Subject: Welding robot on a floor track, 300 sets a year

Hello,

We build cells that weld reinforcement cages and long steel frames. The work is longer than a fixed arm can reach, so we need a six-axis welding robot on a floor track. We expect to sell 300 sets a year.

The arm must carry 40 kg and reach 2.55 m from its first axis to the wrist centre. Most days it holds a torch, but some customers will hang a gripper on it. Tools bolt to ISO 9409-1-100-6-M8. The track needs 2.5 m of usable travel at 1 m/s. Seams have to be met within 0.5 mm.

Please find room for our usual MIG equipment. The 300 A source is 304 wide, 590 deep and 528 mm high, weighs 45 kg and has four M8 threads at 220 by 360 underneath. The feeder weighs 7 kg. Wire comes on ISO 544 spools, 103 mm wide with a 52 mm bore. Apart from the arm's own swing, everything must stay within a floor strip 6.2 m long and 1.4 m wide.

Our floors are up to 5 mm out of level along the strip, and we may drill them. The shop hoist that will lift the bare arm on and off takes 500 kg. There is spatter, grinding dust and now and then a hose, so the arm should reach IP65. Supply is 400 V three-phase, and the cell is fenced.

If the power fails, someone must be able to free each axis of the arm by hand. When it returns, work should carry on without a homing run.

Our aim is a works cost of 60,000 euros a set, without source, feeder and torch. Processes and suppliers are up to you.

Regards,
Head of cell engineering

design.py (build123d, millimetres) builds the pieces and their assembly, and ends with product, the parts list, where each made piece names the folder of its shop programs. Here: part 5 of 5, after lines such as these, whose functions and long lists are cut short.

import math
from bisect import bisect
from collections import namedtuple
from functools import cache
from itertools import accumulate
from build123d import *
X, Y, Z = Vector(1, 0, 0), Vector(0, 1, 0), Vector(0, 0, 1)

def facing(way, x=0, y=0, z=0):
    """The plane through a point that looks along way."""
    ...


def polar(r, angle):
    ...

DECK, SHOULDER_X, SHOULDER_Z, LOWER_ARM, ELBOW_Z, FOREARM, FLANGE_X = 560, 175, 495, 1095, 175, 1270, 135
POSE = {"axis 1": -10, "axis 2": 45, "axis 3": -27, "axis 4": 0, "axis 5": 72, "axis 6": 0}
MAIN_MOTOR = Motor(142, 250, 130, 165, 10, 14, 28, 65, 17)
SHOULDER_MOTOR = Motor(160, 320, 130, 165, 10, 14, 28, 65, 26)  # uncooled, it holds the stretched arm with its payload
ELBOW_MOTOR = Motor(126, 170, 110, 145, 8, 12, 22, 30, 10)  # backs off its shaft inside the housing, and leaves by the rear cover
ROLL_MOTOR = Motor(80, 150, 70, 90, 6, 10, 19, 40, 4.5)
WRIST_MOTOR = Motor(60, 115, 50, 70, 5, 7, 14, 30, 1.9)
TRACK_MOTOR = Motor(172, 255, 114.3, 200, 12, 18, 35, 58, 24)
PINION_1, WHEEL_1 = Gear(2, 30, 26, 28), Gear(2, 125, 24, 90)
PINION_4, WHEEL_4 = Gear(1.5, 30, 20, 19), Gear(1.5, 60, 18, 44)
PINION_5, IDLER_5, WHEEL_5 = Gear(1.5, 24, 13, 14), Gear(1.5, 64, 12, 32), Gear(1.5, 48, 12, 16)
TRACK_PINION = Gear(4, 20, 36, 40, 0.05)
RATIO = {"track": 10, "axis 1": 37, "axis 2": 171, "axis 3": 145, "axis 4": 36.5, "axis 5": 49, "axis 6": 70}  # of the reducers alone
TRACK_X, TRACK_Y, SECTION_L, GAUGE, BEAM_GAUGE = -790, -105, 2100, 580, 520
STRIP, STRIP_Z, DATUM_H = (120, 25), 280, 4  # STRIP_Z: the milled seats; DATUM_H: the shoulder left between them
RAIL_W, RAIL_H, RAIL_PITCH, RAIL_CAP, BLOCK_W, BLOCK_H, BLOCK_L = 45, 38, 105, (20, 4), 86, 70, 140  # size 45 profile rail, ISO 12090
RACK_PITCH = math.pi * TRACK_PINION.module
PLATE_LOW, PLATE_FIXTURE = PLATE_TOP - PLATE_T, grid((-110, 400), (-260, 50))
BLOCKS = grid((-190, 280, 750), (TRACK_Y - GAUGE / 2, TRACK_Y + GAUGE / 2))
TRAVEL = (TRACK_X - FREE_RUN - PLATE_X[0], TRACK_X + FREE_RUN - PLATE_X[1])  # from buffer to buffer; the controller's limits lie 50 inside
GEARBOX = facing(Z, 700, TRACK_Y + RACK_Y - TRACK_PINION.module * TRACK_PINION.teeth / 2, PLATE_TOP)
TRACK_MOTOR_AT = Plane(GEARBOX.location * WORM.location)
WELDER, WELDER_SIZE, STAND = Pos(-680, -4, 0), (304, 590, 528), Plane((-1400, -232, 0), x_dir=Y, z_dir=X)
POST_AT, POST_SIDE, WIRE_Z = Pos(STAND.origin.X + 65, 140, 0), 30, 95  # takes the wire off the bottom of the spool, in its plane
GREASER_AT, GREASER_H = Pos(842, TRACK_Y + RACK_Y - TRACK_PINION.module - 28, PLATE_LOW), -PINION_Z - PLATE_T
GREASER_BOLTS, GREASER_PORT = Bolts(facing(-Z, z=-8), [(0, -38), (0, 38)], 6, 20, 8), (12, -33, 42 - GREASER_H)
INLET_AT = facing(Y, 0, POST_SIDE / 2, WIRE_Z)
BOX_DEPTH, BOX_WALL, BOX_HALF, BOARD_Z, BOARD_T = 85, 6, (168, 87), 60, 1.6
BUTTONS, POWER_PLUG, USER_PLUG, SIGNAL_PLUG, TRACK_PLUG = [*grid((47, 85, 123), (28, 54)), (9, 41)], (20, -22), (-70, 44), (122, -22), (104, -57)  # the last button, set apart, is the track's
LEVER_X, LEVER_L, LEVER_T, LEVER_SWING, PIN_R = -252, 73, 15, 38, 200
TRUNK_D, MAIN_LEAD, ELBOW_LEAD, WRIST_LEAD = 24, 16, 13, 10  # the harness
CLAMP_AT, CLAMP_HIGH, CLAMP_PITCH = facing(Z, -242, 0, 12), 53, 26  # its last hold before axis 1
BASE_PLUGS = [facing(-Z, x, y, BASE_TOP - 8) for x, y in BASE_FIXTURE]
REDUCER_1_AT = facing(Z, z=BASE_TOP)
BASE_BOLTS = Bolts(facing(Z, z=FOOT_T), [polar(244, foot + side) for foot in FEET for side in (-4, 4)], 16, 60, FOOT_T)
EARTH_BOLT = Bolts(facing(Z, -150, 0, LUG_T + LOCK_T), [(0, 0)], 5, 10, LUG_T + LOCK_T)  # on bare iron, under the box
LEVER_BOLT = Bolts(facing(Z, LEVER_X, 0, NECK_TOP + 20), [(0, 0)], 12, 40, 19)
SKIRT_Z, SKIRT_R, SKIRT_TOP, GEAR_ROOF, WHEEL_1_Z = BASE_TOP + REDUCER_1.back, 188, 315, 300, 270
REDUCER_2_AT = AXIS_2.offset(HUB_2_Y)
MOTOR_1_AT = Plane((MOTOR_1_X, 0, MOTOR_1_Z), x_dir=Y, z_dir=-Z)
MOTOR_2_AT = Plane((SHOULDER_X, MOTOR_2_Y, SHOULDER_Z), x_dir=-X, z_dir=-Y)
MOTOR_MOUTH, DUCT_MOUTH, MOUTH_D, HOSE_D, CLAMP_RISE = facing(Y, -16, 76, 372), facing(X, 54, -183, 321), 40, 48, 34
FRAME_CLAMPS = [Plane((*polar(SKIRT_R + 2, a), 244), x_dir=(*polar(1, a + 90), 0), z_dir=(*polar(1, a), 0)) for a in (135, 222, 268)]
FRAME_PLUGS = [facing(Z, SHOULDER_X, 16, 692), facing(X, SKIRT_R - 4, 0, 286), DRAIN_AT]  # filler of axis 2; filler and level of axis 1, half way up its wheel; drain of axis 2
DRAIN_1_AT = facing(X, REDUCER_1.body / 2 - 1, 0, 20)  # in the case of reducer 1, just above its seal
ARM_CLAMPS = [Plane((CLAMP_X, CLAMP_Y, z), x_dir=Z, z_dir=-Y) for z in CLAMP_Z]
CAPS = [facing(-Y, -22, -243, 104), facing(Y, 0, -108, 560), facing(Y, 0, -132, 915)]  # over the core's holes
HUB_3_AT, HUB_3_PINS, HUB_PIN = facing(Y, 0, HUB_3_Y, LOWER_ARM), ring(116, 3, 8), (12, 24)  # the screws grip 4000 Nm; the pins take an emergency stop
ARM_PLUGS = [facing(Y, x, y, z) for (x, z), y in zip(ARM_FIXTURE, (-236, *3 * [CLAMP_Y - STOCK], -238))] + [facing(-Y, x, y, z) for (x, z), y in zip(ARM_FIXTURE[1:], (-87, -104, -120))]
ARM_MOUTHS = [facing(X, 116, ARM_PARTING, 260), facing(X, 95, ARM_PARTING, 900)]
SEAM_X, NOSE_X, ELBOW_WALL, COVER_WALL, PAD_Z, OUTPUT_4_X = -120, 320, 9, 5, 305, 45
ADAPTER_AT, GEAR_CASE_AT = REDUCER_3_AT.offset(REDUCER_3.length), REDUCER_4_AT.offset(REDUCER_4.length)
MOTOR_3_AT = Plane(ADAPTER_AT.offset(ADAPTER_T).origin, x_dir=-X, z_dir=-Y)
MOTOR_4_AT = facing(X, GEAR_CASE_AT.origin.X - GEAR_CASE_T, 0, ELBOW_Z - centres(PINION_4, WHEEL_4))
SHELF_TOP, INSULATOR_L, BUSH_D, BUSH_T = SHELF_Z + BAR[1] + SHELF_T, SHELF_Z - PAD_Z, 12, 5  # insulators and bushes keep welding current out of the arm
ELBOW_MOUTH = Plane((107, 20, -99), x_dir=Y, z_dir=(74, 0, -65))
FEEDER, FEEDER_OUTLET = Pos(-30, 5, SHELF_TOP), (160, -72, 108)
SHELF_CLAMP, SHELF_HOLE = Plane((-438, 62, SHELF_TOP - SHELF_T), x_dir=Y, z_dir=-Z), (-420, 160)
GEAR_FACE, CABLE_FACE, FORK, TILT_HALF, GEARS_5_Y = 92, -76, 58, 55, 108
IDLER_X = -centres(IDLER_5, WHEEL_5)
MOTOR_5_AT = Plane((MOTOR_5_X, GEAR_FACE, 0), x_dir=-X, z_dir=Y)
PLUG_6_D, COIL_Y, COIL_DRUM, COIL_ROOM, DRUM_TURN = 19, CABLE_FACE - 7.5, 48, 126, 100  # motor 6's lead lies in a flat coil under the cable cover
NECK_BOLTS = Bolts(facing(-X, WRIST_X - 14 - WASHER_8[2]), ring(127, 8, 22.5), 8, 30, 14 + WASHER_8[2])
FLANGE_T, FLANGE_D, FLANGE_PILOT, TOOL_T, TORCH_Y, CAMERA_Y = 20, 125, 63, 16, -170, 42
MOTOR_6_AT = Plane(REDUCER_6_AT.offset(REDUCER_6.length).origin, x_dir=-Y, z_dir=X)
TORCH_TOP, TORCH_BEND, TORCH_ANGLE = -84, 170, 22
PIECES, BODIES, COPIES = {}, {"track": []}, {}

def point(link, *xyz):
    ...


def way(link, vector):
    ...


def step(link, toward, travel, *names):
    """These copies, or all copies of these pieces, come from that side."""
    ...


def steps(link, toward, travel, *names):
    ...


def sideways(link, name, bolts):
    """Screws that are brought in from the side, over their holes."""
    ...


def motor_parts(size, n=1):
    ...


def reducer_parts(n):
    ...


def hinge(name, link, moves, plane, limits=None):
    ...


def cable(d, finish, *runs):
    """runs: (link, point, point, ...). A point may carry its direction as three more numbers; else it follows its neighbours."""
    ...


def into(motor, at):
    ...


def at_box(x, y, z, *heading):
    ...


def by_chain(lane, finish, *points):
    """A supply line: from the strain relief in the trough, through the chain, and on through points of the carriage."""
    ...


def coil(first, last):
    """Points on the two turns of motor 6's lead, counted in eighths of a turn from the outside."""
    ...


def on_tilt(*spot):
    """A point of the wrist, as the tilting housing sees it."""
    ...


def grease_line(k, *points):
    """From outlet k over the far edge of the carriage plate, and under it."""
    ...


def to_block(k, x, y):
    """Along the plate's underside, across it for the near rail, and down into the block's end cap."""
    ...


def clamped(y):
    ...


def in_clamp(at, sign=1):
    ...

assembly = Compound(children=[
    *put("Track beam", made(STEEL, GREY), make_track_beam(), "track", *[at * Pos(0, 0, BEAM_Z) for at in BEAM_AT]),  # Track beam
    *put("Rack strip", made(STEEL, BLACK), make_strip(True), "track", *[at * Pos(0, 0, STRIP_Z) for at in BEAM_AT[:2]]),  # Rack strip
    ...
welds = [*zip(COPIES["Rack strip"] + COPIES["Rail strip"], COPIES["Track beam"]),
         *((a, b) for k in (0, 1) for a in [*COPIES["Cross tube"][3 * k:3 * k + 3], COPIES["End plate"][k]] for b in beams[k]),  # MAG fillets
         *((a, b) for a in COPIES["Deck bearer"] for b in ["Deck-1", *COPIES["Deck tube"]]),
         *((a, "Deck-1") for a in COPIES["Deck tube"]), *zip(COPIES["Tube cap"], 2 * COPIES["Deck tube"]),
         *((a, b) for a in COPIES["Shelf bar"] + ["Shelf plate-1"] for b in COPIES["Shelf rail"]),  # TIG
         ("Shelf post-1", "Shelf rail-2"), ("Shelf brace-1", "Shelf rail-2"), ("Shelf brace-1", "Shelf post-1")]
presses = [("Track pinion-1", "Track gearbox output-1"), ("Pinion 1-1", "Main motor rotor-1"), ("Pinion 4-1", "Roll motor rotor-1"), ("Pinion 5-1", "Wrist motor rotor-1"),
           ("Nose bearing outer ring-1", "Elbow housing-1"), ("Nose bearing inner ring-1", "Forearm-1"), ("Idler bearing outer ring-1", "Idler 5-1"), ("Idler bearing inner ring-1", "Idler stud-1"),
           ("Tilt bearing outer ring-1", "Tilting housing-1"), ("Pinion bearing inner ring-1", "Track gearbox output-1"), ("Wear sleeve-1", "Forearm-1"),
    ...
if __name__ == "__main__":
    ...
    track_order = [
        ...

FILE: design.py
        *({"group": f"block {k + 1}", "steps": [{"put": [guide]}, *steps("carriage", Z, 80, riser, COPIES["Block screw"][4 * k:4 * k + 4])]}
          for k, (guide, riser) in enumerate(zip(COPIES["Guide block"], COPIES["Block riser"]))),
        {"group": "carriage", "steps": [{"put": ["Carriage plate-1"]}, *steps("carriage", -Z, 150, *(f"@block {k + 1}" for k in range(len(BLOCKS))), "Riser screw"), step("carriage", Z, 120, "@deck"),
                                        *steps("carriage", -Z, 200, ["Deck tube screw", "Bearer screw"], "Pinion guard", "Guard screw", "Chain arm", "Chain arm screw", "Rack greaser", "Greaser screw")]},
        step("carriage", X, 3000, "@carriage"),
        *(move for k, end in enumerate((X, -X)) for move in (
            *steps("track", end, 100, COPIES["Buffer bracket"][k], COPIES["Buffer bracket screw"][8 * k:8 * k + 8]),
            *steps("track", -end, 130, COPIES["Buffer"][2 * k:2 * k + 2] + COPIES["Buffer rod"][2 * k:2 * k + 2], COPIES["Buffer screw"][8 * k:8 * k + 8]))),
        {"group": "track drive", "steps": [{"put": ["Track gearbox-1", "Track gearbox cap-1", "Track gearbox worm-1", "Track gearbox output-1"]},
                                           *steps("carriage", -Z, 90, ["Pinion bearing inner ring", "Pinion bearing outer ring"], "Track pinion"),
                                           *steps("carriage", -Y, 300, motor_parts("Track"), "Track motor screw")]},
        *steps("carriage", Z, 320, "@track drive", "Track gearbox screw"),
        step("carriage", -X, 300, "Cable chain"), step("carriage", Z, 40, "Chain screw"),
        *steps("carriage", X, 40, "Grease plate", "Grease plate screw"), step("carriage", Z, 100, "Grease distributor"), step("carriage", X, 40, "Distributor screw"), step("carriage", -X, 30, "Grease pump")]
    shoulder_order = [
        {"group": "motor 1", "steps": [{"put": motor_parts("Main")}, step("frame", -Z, 50, "Pinion 1"), step("frame", Z, 30, "Main motor cover")]},
        {"group": "reducer 1", "steps": [step("frame", Z, 50, *reducer_parts(1), "Pipe O-ring"), *steps("frame", Z, 50, "Wheel 1", "Wheel 1 screw")]},
        {"group": "box", "steps": [{"put": ["Connection box-1"]}, *steps("base", -X, 60, ["Power socket", "Connector socket"], "Socket screw", "Signal connector", "Brake button"),
                                   *steps("base", X, 90, ["Brake board", "Measurement board"], "Board screw")]},
        {"group": "base", "steps": [{"put": ["Base-1"]}, *steps("base", Z, 50, COPIES["Blanking plug"][:len(BASE_PLUGS)], "Lever dowel", "Lever buffer", "Lever washer", "Stop lever", "Lever bush", "Lever screw"),
                                    {"put": ["Cable clamp-1"], "path": [way("base", Z * 35), way("base", -X * 120)]}]},
        {"group": "shoulder", "steps": [{"put": ["Turning frame-1"]}, *steps("frame", -Z, 330, "Pipe seal", "Stop pin", "@reducer 1", "Case 1 screw", "@base", "Output 1 screw", "Cable pipe", "Pipe screw"),
                                        *steps("frame", Z, 380, "@motor 1", "Motor 1 screw"), *steps("frame", -Y, 260, reducer_parts(2), "Case 2 screw", ["Damper 2", "Damper 2 shoe"], "Damper 2 screw"),
                                        *steps("frame", Y, 360, "Motor lead seal", motor_parts("Shoulder"), "Motor 2 screw")]},
        *steps("base", Z, 70, "Guide sleeve", "@shoulder"), *sideways("base", "Base screw", BASE_BOLTS),
        {"group": "lower arm", "steps": [{"put": ["Lower arm-1"]}, step("lower arm", Y, 40, "Hub 3 dowel")]},
        *steps("lower arm", -Y, 180, "@lower arm", "Hub 2 screw", "Inner hub screw")]
    elbow_order = [
        {"group": "drive 3", "steps": [*steps("elbow", Y, 220, reducer_parts(3), "Motor adapter", ["Adapter screw", "Short adapter screw", "Grease nipple-1", "Grease plug-1"], motor_parts("Elbow"), "Motor 3 screw")]},
        {"group": "motor 4", "steps": [{"put": motor_parts("Roll")}, step("elbow", X, 40, "Pinion 4"), step("elbow", -X, 30, "Roll motor cover")]},
        {"group": "forearm", "steps": [{"put": ["Forearm-1"]}, step("elbow", -X, 300, "Wear sleeve")]},
        {"group": "upper arm", "steps": [{"put": ["Elbow housing-1"]}, *steps("elbow", -X, 220, reducer_parts(4), "Case 4 screw"),
                                         *steps("elbow", X, 300, ["Nose bearing inner ring", "Nose bearing outer ring"], "Nose seal", "@forearm"),
                                         *steps("elbow", -X, 220, "Output 4 screw", "Wheel 4", "Wheel 4 screw", "Gear case", "Gear case screw", ["Gear case seal", "Grease nipple-2", "Grease plug-2"], "@motor 4", "Motor 4 screw", "Harness junction", "Junction screw"),
                                         *steps("elbow", -Y, 300, "@drive 3", "Case 3 screw", ["Damper 3", "Damper 3 shoe"], "Damper 3 screw")]},
        step("elbow", Y, 100, "@upper arm"), step("lower arm", -Y, 150, "Hub 3 screw")]
    wrist_order = [
        {"group": "drive 6", "steps": [*steps("tilt", -X, 140, reducer_parts(6), [*motor_parts("Wrist", 2), "Wrist motor cover-2"], "Motor 6 screw")]},
        {"group": "tilt", "steps": [{"put": ["Tilting housing-1"]}, step("tilt", -Y, 30, "Tilt bearing inner ring", "Tilt bearing outer ring"), *steps("tilt", X, 170, "@drive 6", "Case 6 screw")]},
        {"group": "motor 5", "steps": [{"put": motor_parts("Wrist")}, step("forearm", Y, 50, "Motor plate"), step("forearm", -Y, 140, "Motor 5 screw"), step("forearm", Y, 30, "Pinion 5"),
                                       step("forearm", -Y, 30, "Wrist motor cover-1")]},
        {"group": "idler", "steps": [{"put": ["Idler 5-1"]}, step("forearm", -Y, 30, "Idler bearing inner ring", "Idler bearing outer ring")]},
        {"group": "wrist", "steps": [{"put": ["Wrist body-1"]}, step("forearm", X, 200, "@tilt"), *steps("forearm", -Y, 60, "Trunnion", "Trunnion screw"),
                                     *steps("forearm", Y, 160, reducer_parts(5), "Case 5 screw", "Output 5 screw", "Wheel 5", "Wheel 5 screw", "@motor 5", "Motor plate screw",
                                            "Idler stud", "@idler", "Idler washer", "Idler screw", "Gear cover gasket", "Gear cover", "Gear cover screw", COPIES["Grease plug"][2:]),
                                     *steps("flange", Z, 40, "Tool flange", "Flange screw")]},
        step("forearm", X, 40, "@wrist"), *sideways("forearm", "Wrist washer", NECK_BOLTS), *sideways("forearm", "Wrist screw", NECK_BOLTS)]
    closing_order = [
        *(step(link, at.z_dir, 25, copy) for copy, (link, at) in (
            *zip(COPIES["Cable seal"], [("frame", DUCT_MOUTH), *(("lower arm", at) for at in ARM_MOUTHS), ("elbow", ELBOW_MOUTH)]),
            *zip(COPIES["Sealing cap"], [("lower arm", at) for at in CAPS]),
            *zip(COPIES["Oil plug"], [("frame", at) for at in (*FRAME_PLUGS, DRAIN_1_AT)]),
            *zip(COPIES["Hose clamp"], [*(("frame", at) for at in FRAME_CLAMPS), *(("lower arm", at) for at in ARM_CLAMPS)]))),
        *(step("lower arm", -at.z_dir, 25, copy) for copy, at in zip(COPIES["Blanking plug"][len(BASE_PLUGS):], ARM_PLUGS)),
        *steps("forearm", -Y, 70, "Motor 6 plug", "Cable drum", "Cable cover gasket", "Cable cover", "Cable cover screw"), *steps("elbow", -X, 160, "Elbow gasket", "Elbow cover", "Elbow cover screw"),
        *steps("base", -X, 120, "Earth lug", "Earth lock washer", "Earth screw", "Box gasket", "@box", "Box screw", ["Power plug", "User plug"])]
    welding_order = [
        {"group": "shelf", "steps": [{"put": ["Shelf rail-2"]}, *steps("elbow", -Z, 40, "Shelf post"), step("elbow", Y, 50, "Shelf brace"), *steps("elbow", -Y, 40, "Shelf bar", "Shelf rail-1"),
                                     *steps("elbow", Z, 40, "Shelf plate", "Shelf grommet", COPIES["Insulating bush"][:4]), step("elbow", Y, 40, "Insulating bush-5"), step("elbow", -Z, 60, COPIES["Hose clamp"][-1])]},
        *steps("elbow", Z, 80, COPIES["Insulator"][:4], "@shelf", COPIES["Shelf washer"][:4], "Shelf screw"), step("elbow", -X, 60, "Insulator-5"), *steps("elbow", Y, 70, "Shelf washer-5", "Post screw"),
        *steps("elbow", Z, 220, ["Feeder base", "Feeder case", "Feeder motor"], "Feeder screw"),
        *steps("flange", Z, 80, "Pilot ring", "Tool plate", "Tool dowel", "Tool plate screw", "Camera", "Camera screw"),
        step("flange", -Y, 120, "Torch holder", "Torch neck", "Torch nozzle"), step("flange", Z, 40, "Torch screw")]

    PLUG_BACK, WELDER_FRONT = BOX_DEPTH - 16, WELDER.position.Y - WELDER_SIZE[1] / 2 + 16
    DROOP = [(257, -476, -63), (400, -476, -100), (534, -460, -95), (590, -380, -62), (604, -305, -38)]  # along the deck to the track motor
    TORCH_BOOT = [(*(FEEDER * Pos(FEEDER_OUTLET)).position, 1, 0, 0), (330, -80, 405, 1, -0.2, -0.8)]  # stiffens the torch cable at the feeder
    SLEEVE, YELLOW, PALE, GREEN, DARK = "#555b63 rubber", "#e2d04a plastic", "#a9adb0 plastic", "#2f8a63 plastic", "black rubber"

    product = {
        "name": "Track-mounted six-axis welding robot",
        "yearly": 300,
        "pieces": PIECES,
        "bodies": BODIES,
        "joins": [[*pair, "weld"] for pair in welds] + [[*pair, "press"] for pair in presses] + [[button, "Brake board-1", "solder"] for button in COPIES["Brake button"]]
                 + [["Cable drum-1", "Motor 6 plug-1", "glue"]],
        # The ranges are the bare arm's; its stop lever and dampers stand 1 to 5 degrees beyond them. On this carriage the controller
        # also keeps the arm off the deck (axis 2 past 138), the tool off the wrist, and the torch cable from winding up
        "joints": [
            {"name": "track", "type": "slide", "on": "track", "moves": "carriage", "at": [BLOCKS[2][0], TRACK_Y, STRIP_Z + RAIL_H], "axis": [1, 0, 0], "range": list(TRAVEL)},
            hinge("axis 1", "base", "frame", REDUCER_1_AT, (-180, 180)),
            hinge("axis 2", "frame", "lower arm", REDUCER_2_AT, (-90, 150)),
            hinge("axis 3", "lower arm", "elbow", HUB_3_AT, (-180, 75)),
            hinge("axis 4", "elbow", "forearm", facing(X, OUTPUT_4_X, 0, ELBOW_Z), (-400, 400)),
            hinge("axis 5", "forearm", "tilt", facing(Y), (-125, 120)),
            hinge("axis 6", "tilt", "flange", facing(X, FLANGE_X - FLANGE_T), (-400, 400)),
            {**hinge("stop lever", "base", "stop lever", LEVER_BOLT.seat.offset(-LEVER_T), (-LEVER_SWING, LEVER_SWING)), "holds_by": "load"},
            *(hinge(name, link, name, at) for name, link, at in (
                ("track pinion", "carriage", GEARBOX), ("track rotor", "carriage", TRACK_MOTOR_AT), ("wheel 1", "frame", facing(Z, z=WHEEL_1_Z)), ("rotor 1", "frame", MOTOR_1_AT),
                ("rotor 2", "frame", MOTOR_2_AT), ("rotor 3", "elbow", MOTOR_3_AT), ("wheel 4", "elbow", GEAR_CASE_AT), ("rotor 4", "elbow", MOTOR_4_AT),
                ("wheel 5", "forearm", facing(Y, y=GEARS_5_Y)), ("idler 5", "forearm", facing(Y, IDLER_X, GEARS_5_Y)), ("rotor 5", "forearm", MOTOR_5_AT), ("rotor 6", "tilt", MOTOR_6_AT)))],
        "stops": [{"joint": "track", "at": TRAVEL[0], "between": ["Carriage plate-1", "Buffer rod-4"]}, {"joint": "track", "at": TRAVEL[1], "between": ["Carriage plate-1", "Buffer rod-1"]},
                  *({"joint": "stop lever", "at": side * LEVER_SWING, "between": ["Stop lever-1", sleeve]} for side, sleeve in zip((-1, 1), COPIES["Lever buffer"]))],
        "followers": [{"joint": "stop lever", "between": ["Stop lever-1", "Stop pin-1"], "pushed": True}],
        "couples": [
            {"follows": "track pinion", "drive": "track", "ratio": 360 / (TRACK_PINION.teeth * RACK_PITCH), "between": ["Track pinion-1", "Rack-1"]},
            {"follows": "track rotor", "drive": "track pinion", "ratio": RATIO["track"], "between": ["Track gearbox worm-1", "Track gearbox output-1"], "unit": True},
            *({"follows": name, "drive": f"axis {n}", "ratio": -RATIO[f"axis {n}"], "between": [f"Reducer {n} input-1", f"Reducer {n} output-1"], "unit": True}
              for n, name in enumerate(("wheel 1", "rotor 2", "rotor 3", "wheel 4", "wheel 5", "rotor 6"), 1)),
            {"follows": "rotor 1", "drive": "wheel 1", "ratio": WHEEL_1.teeth / PINION_1.teeth, "between": ["Pinion 1-1", "Wheel 1-1"]},
            {"follows": "rotor 4", "drive": "wheel 4", "ratio": WHEEL_4.teeth / PINION_4.teeth, "between": ["Pinion 4-1", "Wheel 4-1"]},
            {"follows": "idler 5", "drive": "wheel 5", "ratio": -WHEEL_5.teeth / IDLER_5.teeth, "between": ["Idler 5-1", "Wheel 5-1"]},
            {"follows": "rotor 5", "drive": "idler 5", "ratio": -IDLER_5.teeth / PINION_5.teeth, "between": ["Pinion 5-1", "Idler 5-1"]}],
        # No rating exceeds its reducer's, or motor x ratio x 0.85. Rated torque holds to the motors' rated speed; the speeds are those of rapid moves,
        # at 5000 rpm at most, where windings of 1 Nm/A give 300 V. Axes 1 and 2 run in oil; 3 to 5 in grease, changed through their ports; 6 is greased for life
        "drives": [{"joint": joint, "by": [f"{size} motor stator-{n}", f"{size} motor rotor-{n}"], "rated": rated, "peak": peak, "speed": speed, "brake": True}
                   for joint, size, n, rated, peak, speed in (
                       ("track", "Track", 1, 5000, 12000, 1200), ("axis 1", "Main", 1, 1960, 4900, 175), ("axis 2", "Shoulder", 1, 3130, 7800, 175), ("axis 3", "Elbow", 1, 1170, 3000, 175),
                       ("axis 4", "Roll", 1, 185, 520, 250), ("axis 5", "Wrist", 1, 145, 390, 250), ("axis 6", "Wrist", 2, 80, 175, 360))],
        "tools": [{"on": "Tool flange-1", "at": point("flange", 0, 0, 0), "payload_kg": 40}],
        # Rails, all from the controller's cabinet, whose two-channel stop circuit cuts the drives, the brakes' lift line and the arc:
        #   400 V three-phase from seven drives, peak 55 A (axes 1 and 2; 4 mm2, 70 A contacts), 25 A (3; 1.5 mm2, 40 A), 9 A (4) and 5 A (5, 6; 0.5 mm2, 16 A):
        #     grey cable, power plug, harness; 40 A for the track motor, by its own cable with its brake cores
        #   24 V 5 A lift line for the brakes: power plug, brake board, harness; 33 V suppressors let them close at once
        #   24 V 5 A release feed, which no stop cuts, on its own contact of the power plug: each of the seven guarded buttons lifts one brake,
        #     the track's by a core back to the cabinet, where diodes part it from the lift line, and on by the brake cores. With the mains off, the cabinet's 7 Ah battery feeds it
        #   24 V 0.3 A for the measurement board: signal connector. It reads all seven resolvers at once, 8000 times a second, the track's by the second
        #     round connector; with the supply off its cell goes on exciting them in pulses, and counts the turns
        #   spare user cores: yellow cable, user plug, then in the harness to the junction in the elbow
        #   earth: from the power plug to its own screw in the base, and in each motor's cable to its housing
        # The welder has its own fused and earthed 400 V 25 A feed. Its 300 A go by the bundle, the feeder and the torch to the arc, and return by the work lead.
        # The control cable gives the feeder 40 V; camera (24 V) and collision switch have cores in it and in the torch cable.
        "cables": [
            # Harness: one hybrid cable to each of motors 1 and 2, and a trunk to the junction in the elbow, with loops for the whole range of axes 2 and 3.
            cable(MAIN_LEAD, DARK, ("base", at_box(-14, -22, PLUG_BACK, 0, 0, -1), *clamped(CLAMP_PITCH), (-110, 32, 46), (-42, 16, 70), (-20, 0, 136, 0, 0, 1)),
                  ("frame", (-21, -2, 296, 0, 0, 1), (-23, 14, 352), (-27, 72, 372, 0, 1, 0), (-27, 92, 372, 0, 1, 0), (-62, 168, 410), (-128, 180, 495), into(MAIN_MOTOR, MOTOR_1_AT))),
            cable(MAIN_LEAD, DARK, ("base", at_box(46, -22, PLUG_BACK, 0, 0, -1), *clamped(-CLAMP_PITCH), (-70, -30, 44), (2, -20, 76), (17, -11, 150, 0, 0, 1)),
                  ("frame", (21, -2, 296, 0, 0, 1), (8, 16, 352), (-5, 72, 372, 0, 1, 0), (-5, 92, 372, 0, 1, 0), (-8, 215, 400), (6, 330, 470), into(SHOULDER_MOTOR, MOTOR_2_AT))),
            cable(TRUNK_D, DARK, ("base", at_box(14, -22, PLUG_BACK, 0, 0, -1), *clamped(0), (-80, 2, 48, 1, 0, 0), (3, 14, 130, 0, 0, 1)),
                  ("frame", (0, 17, 266, 0, 0, 1), (-8, -50, 330, -0.15, -1, 0), (-18, -112, 328, 0, -1, 0), (52, -183, 321, 1, 0, 0), (160, -172, 296), (262, -115, 262), (335, 10, 240), (410, 90, 300)),
                  ("lower arm", (270, 50, 160), (235, -90, 245), (126, -175, 260, -1, 0, 0), (104, -175, 260, -1, 0, 0), (24, -175, 340, 0, 0, 1), (4, -175, 820, 0, 0, 1),
                   (84, -175, 900, 1, 0, 0), (104, -175, 900, 1, 0, 0), (196, -132, 885), (225, -10, 870)),
                  ("elbow", (135, 115, -275), (190, 80, -185), (*ELBOW_MOUTH.offset(6).origin, *-ELBOW_MOUTH.z_dir), (56, 24, -80, -1, 0.1, 0), (-30, 44, -84, -1, 0.2, 0),
                   (-104, 62, -8, 0, 0.15, 1), (-104, 86, 160, 0, 0, 1), (-104, 16, ELBOW_Z + 60, 0, -1, 0))),
            cable(ELBOW_LEAD, DARK, ("elbow", (-138, 0, ELBOW_Z + 60, -1, 0, 0), (-180, 34, 205), (-152, 62, 140), (-146, 70, 70), (-128, 88, 12), into(ELBOW_MOTOR, MOTOR_3_AT))),
            cable(WRIST_LEAD, DARK, ("elbow", (-128, 16, ELBOW_Z + 60, 0, 1, 0), (-150, 70, 205), (-178, 86, 145), into(ROLL_MOTOR, MOTOR_4_AT))),
            # Motor 6's lead ends in two flat turns, which wind and unwind with axis 5
            *(cable(WRIST_LEAD, DARK, ("elbow", (-122, y, ELBOW_Z + 45, 0, 0, -1), (-76, y, ELBOW_Z, 1, 0, 0), (90, y, ELBOW_Z, 1, 0, 0)), ("forearm", (-290, y, 0, 1, 0, 0), *rest), *last) for y, rest, last in (
                (5.5, [into(WRIST_MOTOR, MOTOR_5_AT)], []),
                (-5.5, [(-215, -28, 0), (-176, -66, 0), (-136, COIL_Y, 0, 1, 0, 0), (-95, COIL_Y, 2), (-58, COIL_Y, 22), *coil(0, 15)], [("tilt", on_tilt(*coil(16, 16)[0]))]))),
            cable(5, DARK, ("tilt", on_tilt(*coil(16, 16)[0]), *((x, COIL_Y, z) for x, z in (polar(r, DRUM_TURN + a) for r, a in ((26, 62), (19, 34), (PLUG_6_D / 2, 8)))))),  # its loose cores
            # leads inside the connection box
            cable(5, DARK, ("base", at_box(*SIGNAL_PLUG, BOX_DEPTH - 8, 0, 0, -1), at_box(70, -52, 16), at_box(-10, -52, 16), at_box(-42, -46, BOARD_Z - BOARD_T, 0, 0, 1))),
            cable(5, DARK, ("base", at_box(-8, -12, PLUG_BACK, 0, 0, -1), at_box(-56, -6, 20), at_box(-112, -1, BOARD_Z - BOARD_T, 0, 0, 1))),
            cable(5, DARK, ("base", at_box(48, -12, PLUG_BACK, 0, 0, -1), at_box(66, 2, 24), at_box(85, 16, BOARD_Z - BOARD_T, 0, 0, 1))),
            cable(5, DARK, ("base", at_box(*TRACK_PLUG, BOX_DEPTH - 8, 0, 0, -1), at_box(66, -62, 16), at_box(-44, -62, 12), at_box(-64, -26, 26), at_box(-52, -3, BOARD_Z - BOARD_T, 0, 0, 1))),
            cable(5, DARK, ("base", at_box(*USER_PLUG, PLUG_BACK, 0, 0, -1), at_box(-30, 14, 16), (*CLAMP_AT.from_local_coords((-10, 6, CLAMP_HIGH + 14)), 1, 0, 0))),  # joins the trunk at its clamp
            cable(4, "#7fae2c plastic", ("base", at_box(-8, -32, PLUG_BACK, 0, 0, -1), at_box(-24, -34, 30), at_box(-120, -44, 10), at_box(EARTH_BOLT.seat.origin.X, -16, 3.2, 0, 1, 0))),
            # Through the chain: user, power and signal cables, the track motor's, gas, the work lead and the welder's mains. Drawn from the strain relief on
            by_chain("user", YELLOW, (80, -734, -208), (140, -670, -165), (58, -572, -92), (-50, -530, 10), (-125, -520, 72), (-205, -512, 92), (-264, -468, 112), (-225, -424, 136), (-126, -423, 141, 1, 0, 0)),
            by_chain("power", PALE, (100, -708, -225), (175, -655, -170), (100, -580, -80), (40, -590, 10), (20, -487, 75, 0, 1, 0)),
            by_chain("signal", PALE, (110, -680, -220), (180, -620, -160), (100, -548, -70), (85, -520, 30), (122, -437, 75, 0, 1, 0)),
            by_chain("track", DARK, (90, -650, -200), (105, -530, -120), (50, -485, -40), (75, -476, 12), (150, -476, 2), *DROOP, into(TRACK_MOTOR, TRACK_MOTOR_AT)),
            cable(9, PALE, ("base", at_box(*TRACK_PLUG, BOX_DEPTH + 62, 0, 0, 1)), ("carriage", (150, -490, 14), *((x, y - 13, z) for x, y, z in DROOP), into(TRACK_MOTOR, TRACK_MOTOR_AT.offset(-13)))),  # the track's resolver
            by_chain("gas", GREEN, (70, -636, -205), (110, -600, -160), (40, -545, -85), (-60, -500, 6), (-200, -425, 16, -1, 0.8, 0), (-400, -200, 16, -1, 1, 0), (-490, -130, 120),
                     (-500, -228, 360), (-500, -250, 530), (-520, -272, 588)),
            by_chain("work", DARK, (56, -620, -202), (94, -584, -155), (20, -552, -80), (-90, -512, 2), (-250, -440, 14), (-420, -400, 13), (-580, -398, 20), (-648, -385, 62), (-654, WELDER_FRONT - 46, 110, 0, 1, 0)),
            by_chain("mains", DARK, (45, -600, -200), (80, -565, -150), (25, -520, -80), (-65, -476, 4), (-205, -385, 18), (-340, -140, 16), (-440, 260, 18, -0.3, 1, 0),
                     (-560, 410, 60), (-665, 385, 120), (-680, 291, 130, 0, -1, 0)),
            # into the bundle: electrode lead; control cable and wire conduit
            cable(16, DARK, ("carriage", (-738, WELDER_FRONT - 46, 110, 0, -1, 0), (-742, -388, 58), (-785, -385, 16), (-835, -366, 70), (-850, -358, 240), (-842, -340, 500), (-822, -300, 592, 1, 0.3, 0.3))),
            cable(9, DARK, ("carriage", (-758, WELDER_FRONT - 38, 238, 0, -1, 0), (-785, -355, 225), (-832, -352, 290), (-830, -334, 495), (-814, -300, 584, 1, 0.3, 0.3))),
            cable(7, DARK, ("carriage", (*(POST_AT * Pos(INLET_AT.offset(24).origin)).position, 0, 1, 0), (-1170, 350, 70, 1, 0, 0), (-960, 180, 90), (-900, -60, 220), (-915, -220, 470), (-822, -290, 592, 1, -0.3, 0.3))),
            cable(HOSE_D, SLEEVE, ("carriage", (-822, -300, 592), (-672, -300, 594), (-535, -280, 602), (-460, -180, 655), (-440, 21, 720), (-420, 181, 717), (-400, 295, 610), (-385, 270, 420), (-310, 70, 285)),
                  ("frame", in_clamp(FRAME_CLAMPS[0]), (-266, 10, 246), in_clamp(FRAME_CLAMPS[1]), in_clamp(FRAME_CLAMPS[2]), (80, -262, 300)),
                  ("lower arm", (52, -286, -90), (30, -292, 60), *map(in_clamp, ARM_CLAMPS), (62, -288, 935), (165, -275, 1065)),
                  ("elbow", (268, -240, -20), (222, -215, 72), (113, -195, 140), (-84, -175, 158), (-205, -160, 206), (-305, -130, 268), (-405, -60, 290), in_clamp(SHELF_CLAMP), (-438, 85, 316, 0, 1, 0))),
            # out of the bundle to the feeder: electrode lead with the gas inside it, control cable, wire conduit; then the torch cable
            *(cable(d, DARK, ("elbow", (aside - 438, 85, 316, 0, 1, 0), (SHELF_HOLE[0] + aside, SHELF_HOLE[1], SHELF_TOP - 2, 0.4, 0.3, 1), (-370, y + 95, SHELF_TOP + 30, 1, -0.5, 0), (-270, y + 35, SHELF_TOP + 45), (x, y, SHELF_TOP + z, 1, 0, 0)))
              for d, aside, x, y, z in ((16, -9, -165, 61, 104), (9, 13, -165, 1, 116), (7, 4, -170, 29, 80))),
            cable(28, DARK, ("elbow", *TORCH_BOOT, (425, -130, 214), (472, -190, 38), (590, -240, -90), (831, -280, -100), (1060, -295, 10)),
                  ("flange", (150, -275, -120), (80, -225, -200), (0, TORCH_Y, -120, 0, 0, 1), (0, TORCH_Y, TORCH_TOP, 0, 0, 1))),
            cable(38, DARK, ("elbow", *TORCH_BOOT)),
            cable(6, DARK, ("flange", (90, CAMERA_Y - 27, 38, 0, -1, 0), (92, -70, 20), (70, -150, -18), (36, TORCH_Y, -24, -1, 0, 0))),
            # grease lines: to the six blocks and the rack
            *(to_block(k, x, y) for k, (x, y) in enumerate(BLOCKS[1::2] + BLOCKS[::2])),
            grease_line(6, (840, 256, PLATE_LOW - 6, 1, -0.3, 0), (864, 220, PLATE_LOW - 6, 0, -1, 0), (870, 30, PLATE_LOW - 12, 0, -1, 0),
                        (862, -8, PLATE_LOW - 44, 0, 0, -1), (*(GREASER_AT * Pos(GREASER_PORT)).position, 0, 1, 0))],
        "order": track_order + shoulder_order + elbow_order + wrist_order + closing_order + welding_order,
        "show": [{"move": {"axis 2": 8, "axis 3": 2, "axis 5": -10}, "seconds": 0.8},
                 {"move": {"track": -450, "axis 6": 40}, "seconds": 1.4, "steady": True},
                 {"move": {"track": -1150, "axis 1": 45, "axis 2": -30, "axis 3": 10, "axis 4": 70, "axis 5": -60, "axis 6": -60}, "seconds": 1.4},
                 {"move": {"axis 1": 30, "axis 2": -5, "axis 3": 25, "axis 4": 20, "axis 5": -20, "axis 6": 90}, "seconds": 1},
                 {"move": {"track": 300, "axis 1": 15}, "seconds": 1.8, "steady": True},
                 {"move": {"track": 0, **{axis: 0 for axis in POSE}}, "seconds": 1}],
        "carries": [{"on": ["Tool flange-1"], "newtons": 400}],
        "stands": False,  # anchored to the floor of a guarded cell
        "mounted": COPIES["Anchor plate"] + COPIES["Chain trough"],
        # The arm weighs 435 kg. Track and carriage (1400), deck (460) and welding set (70) are estimates.
        "spec": {"grams": 1000 * (435 + 1400 + 460 + 70), "volts": 400, "mates": [["Tool flange-1", "PCD 100"]]},
    }
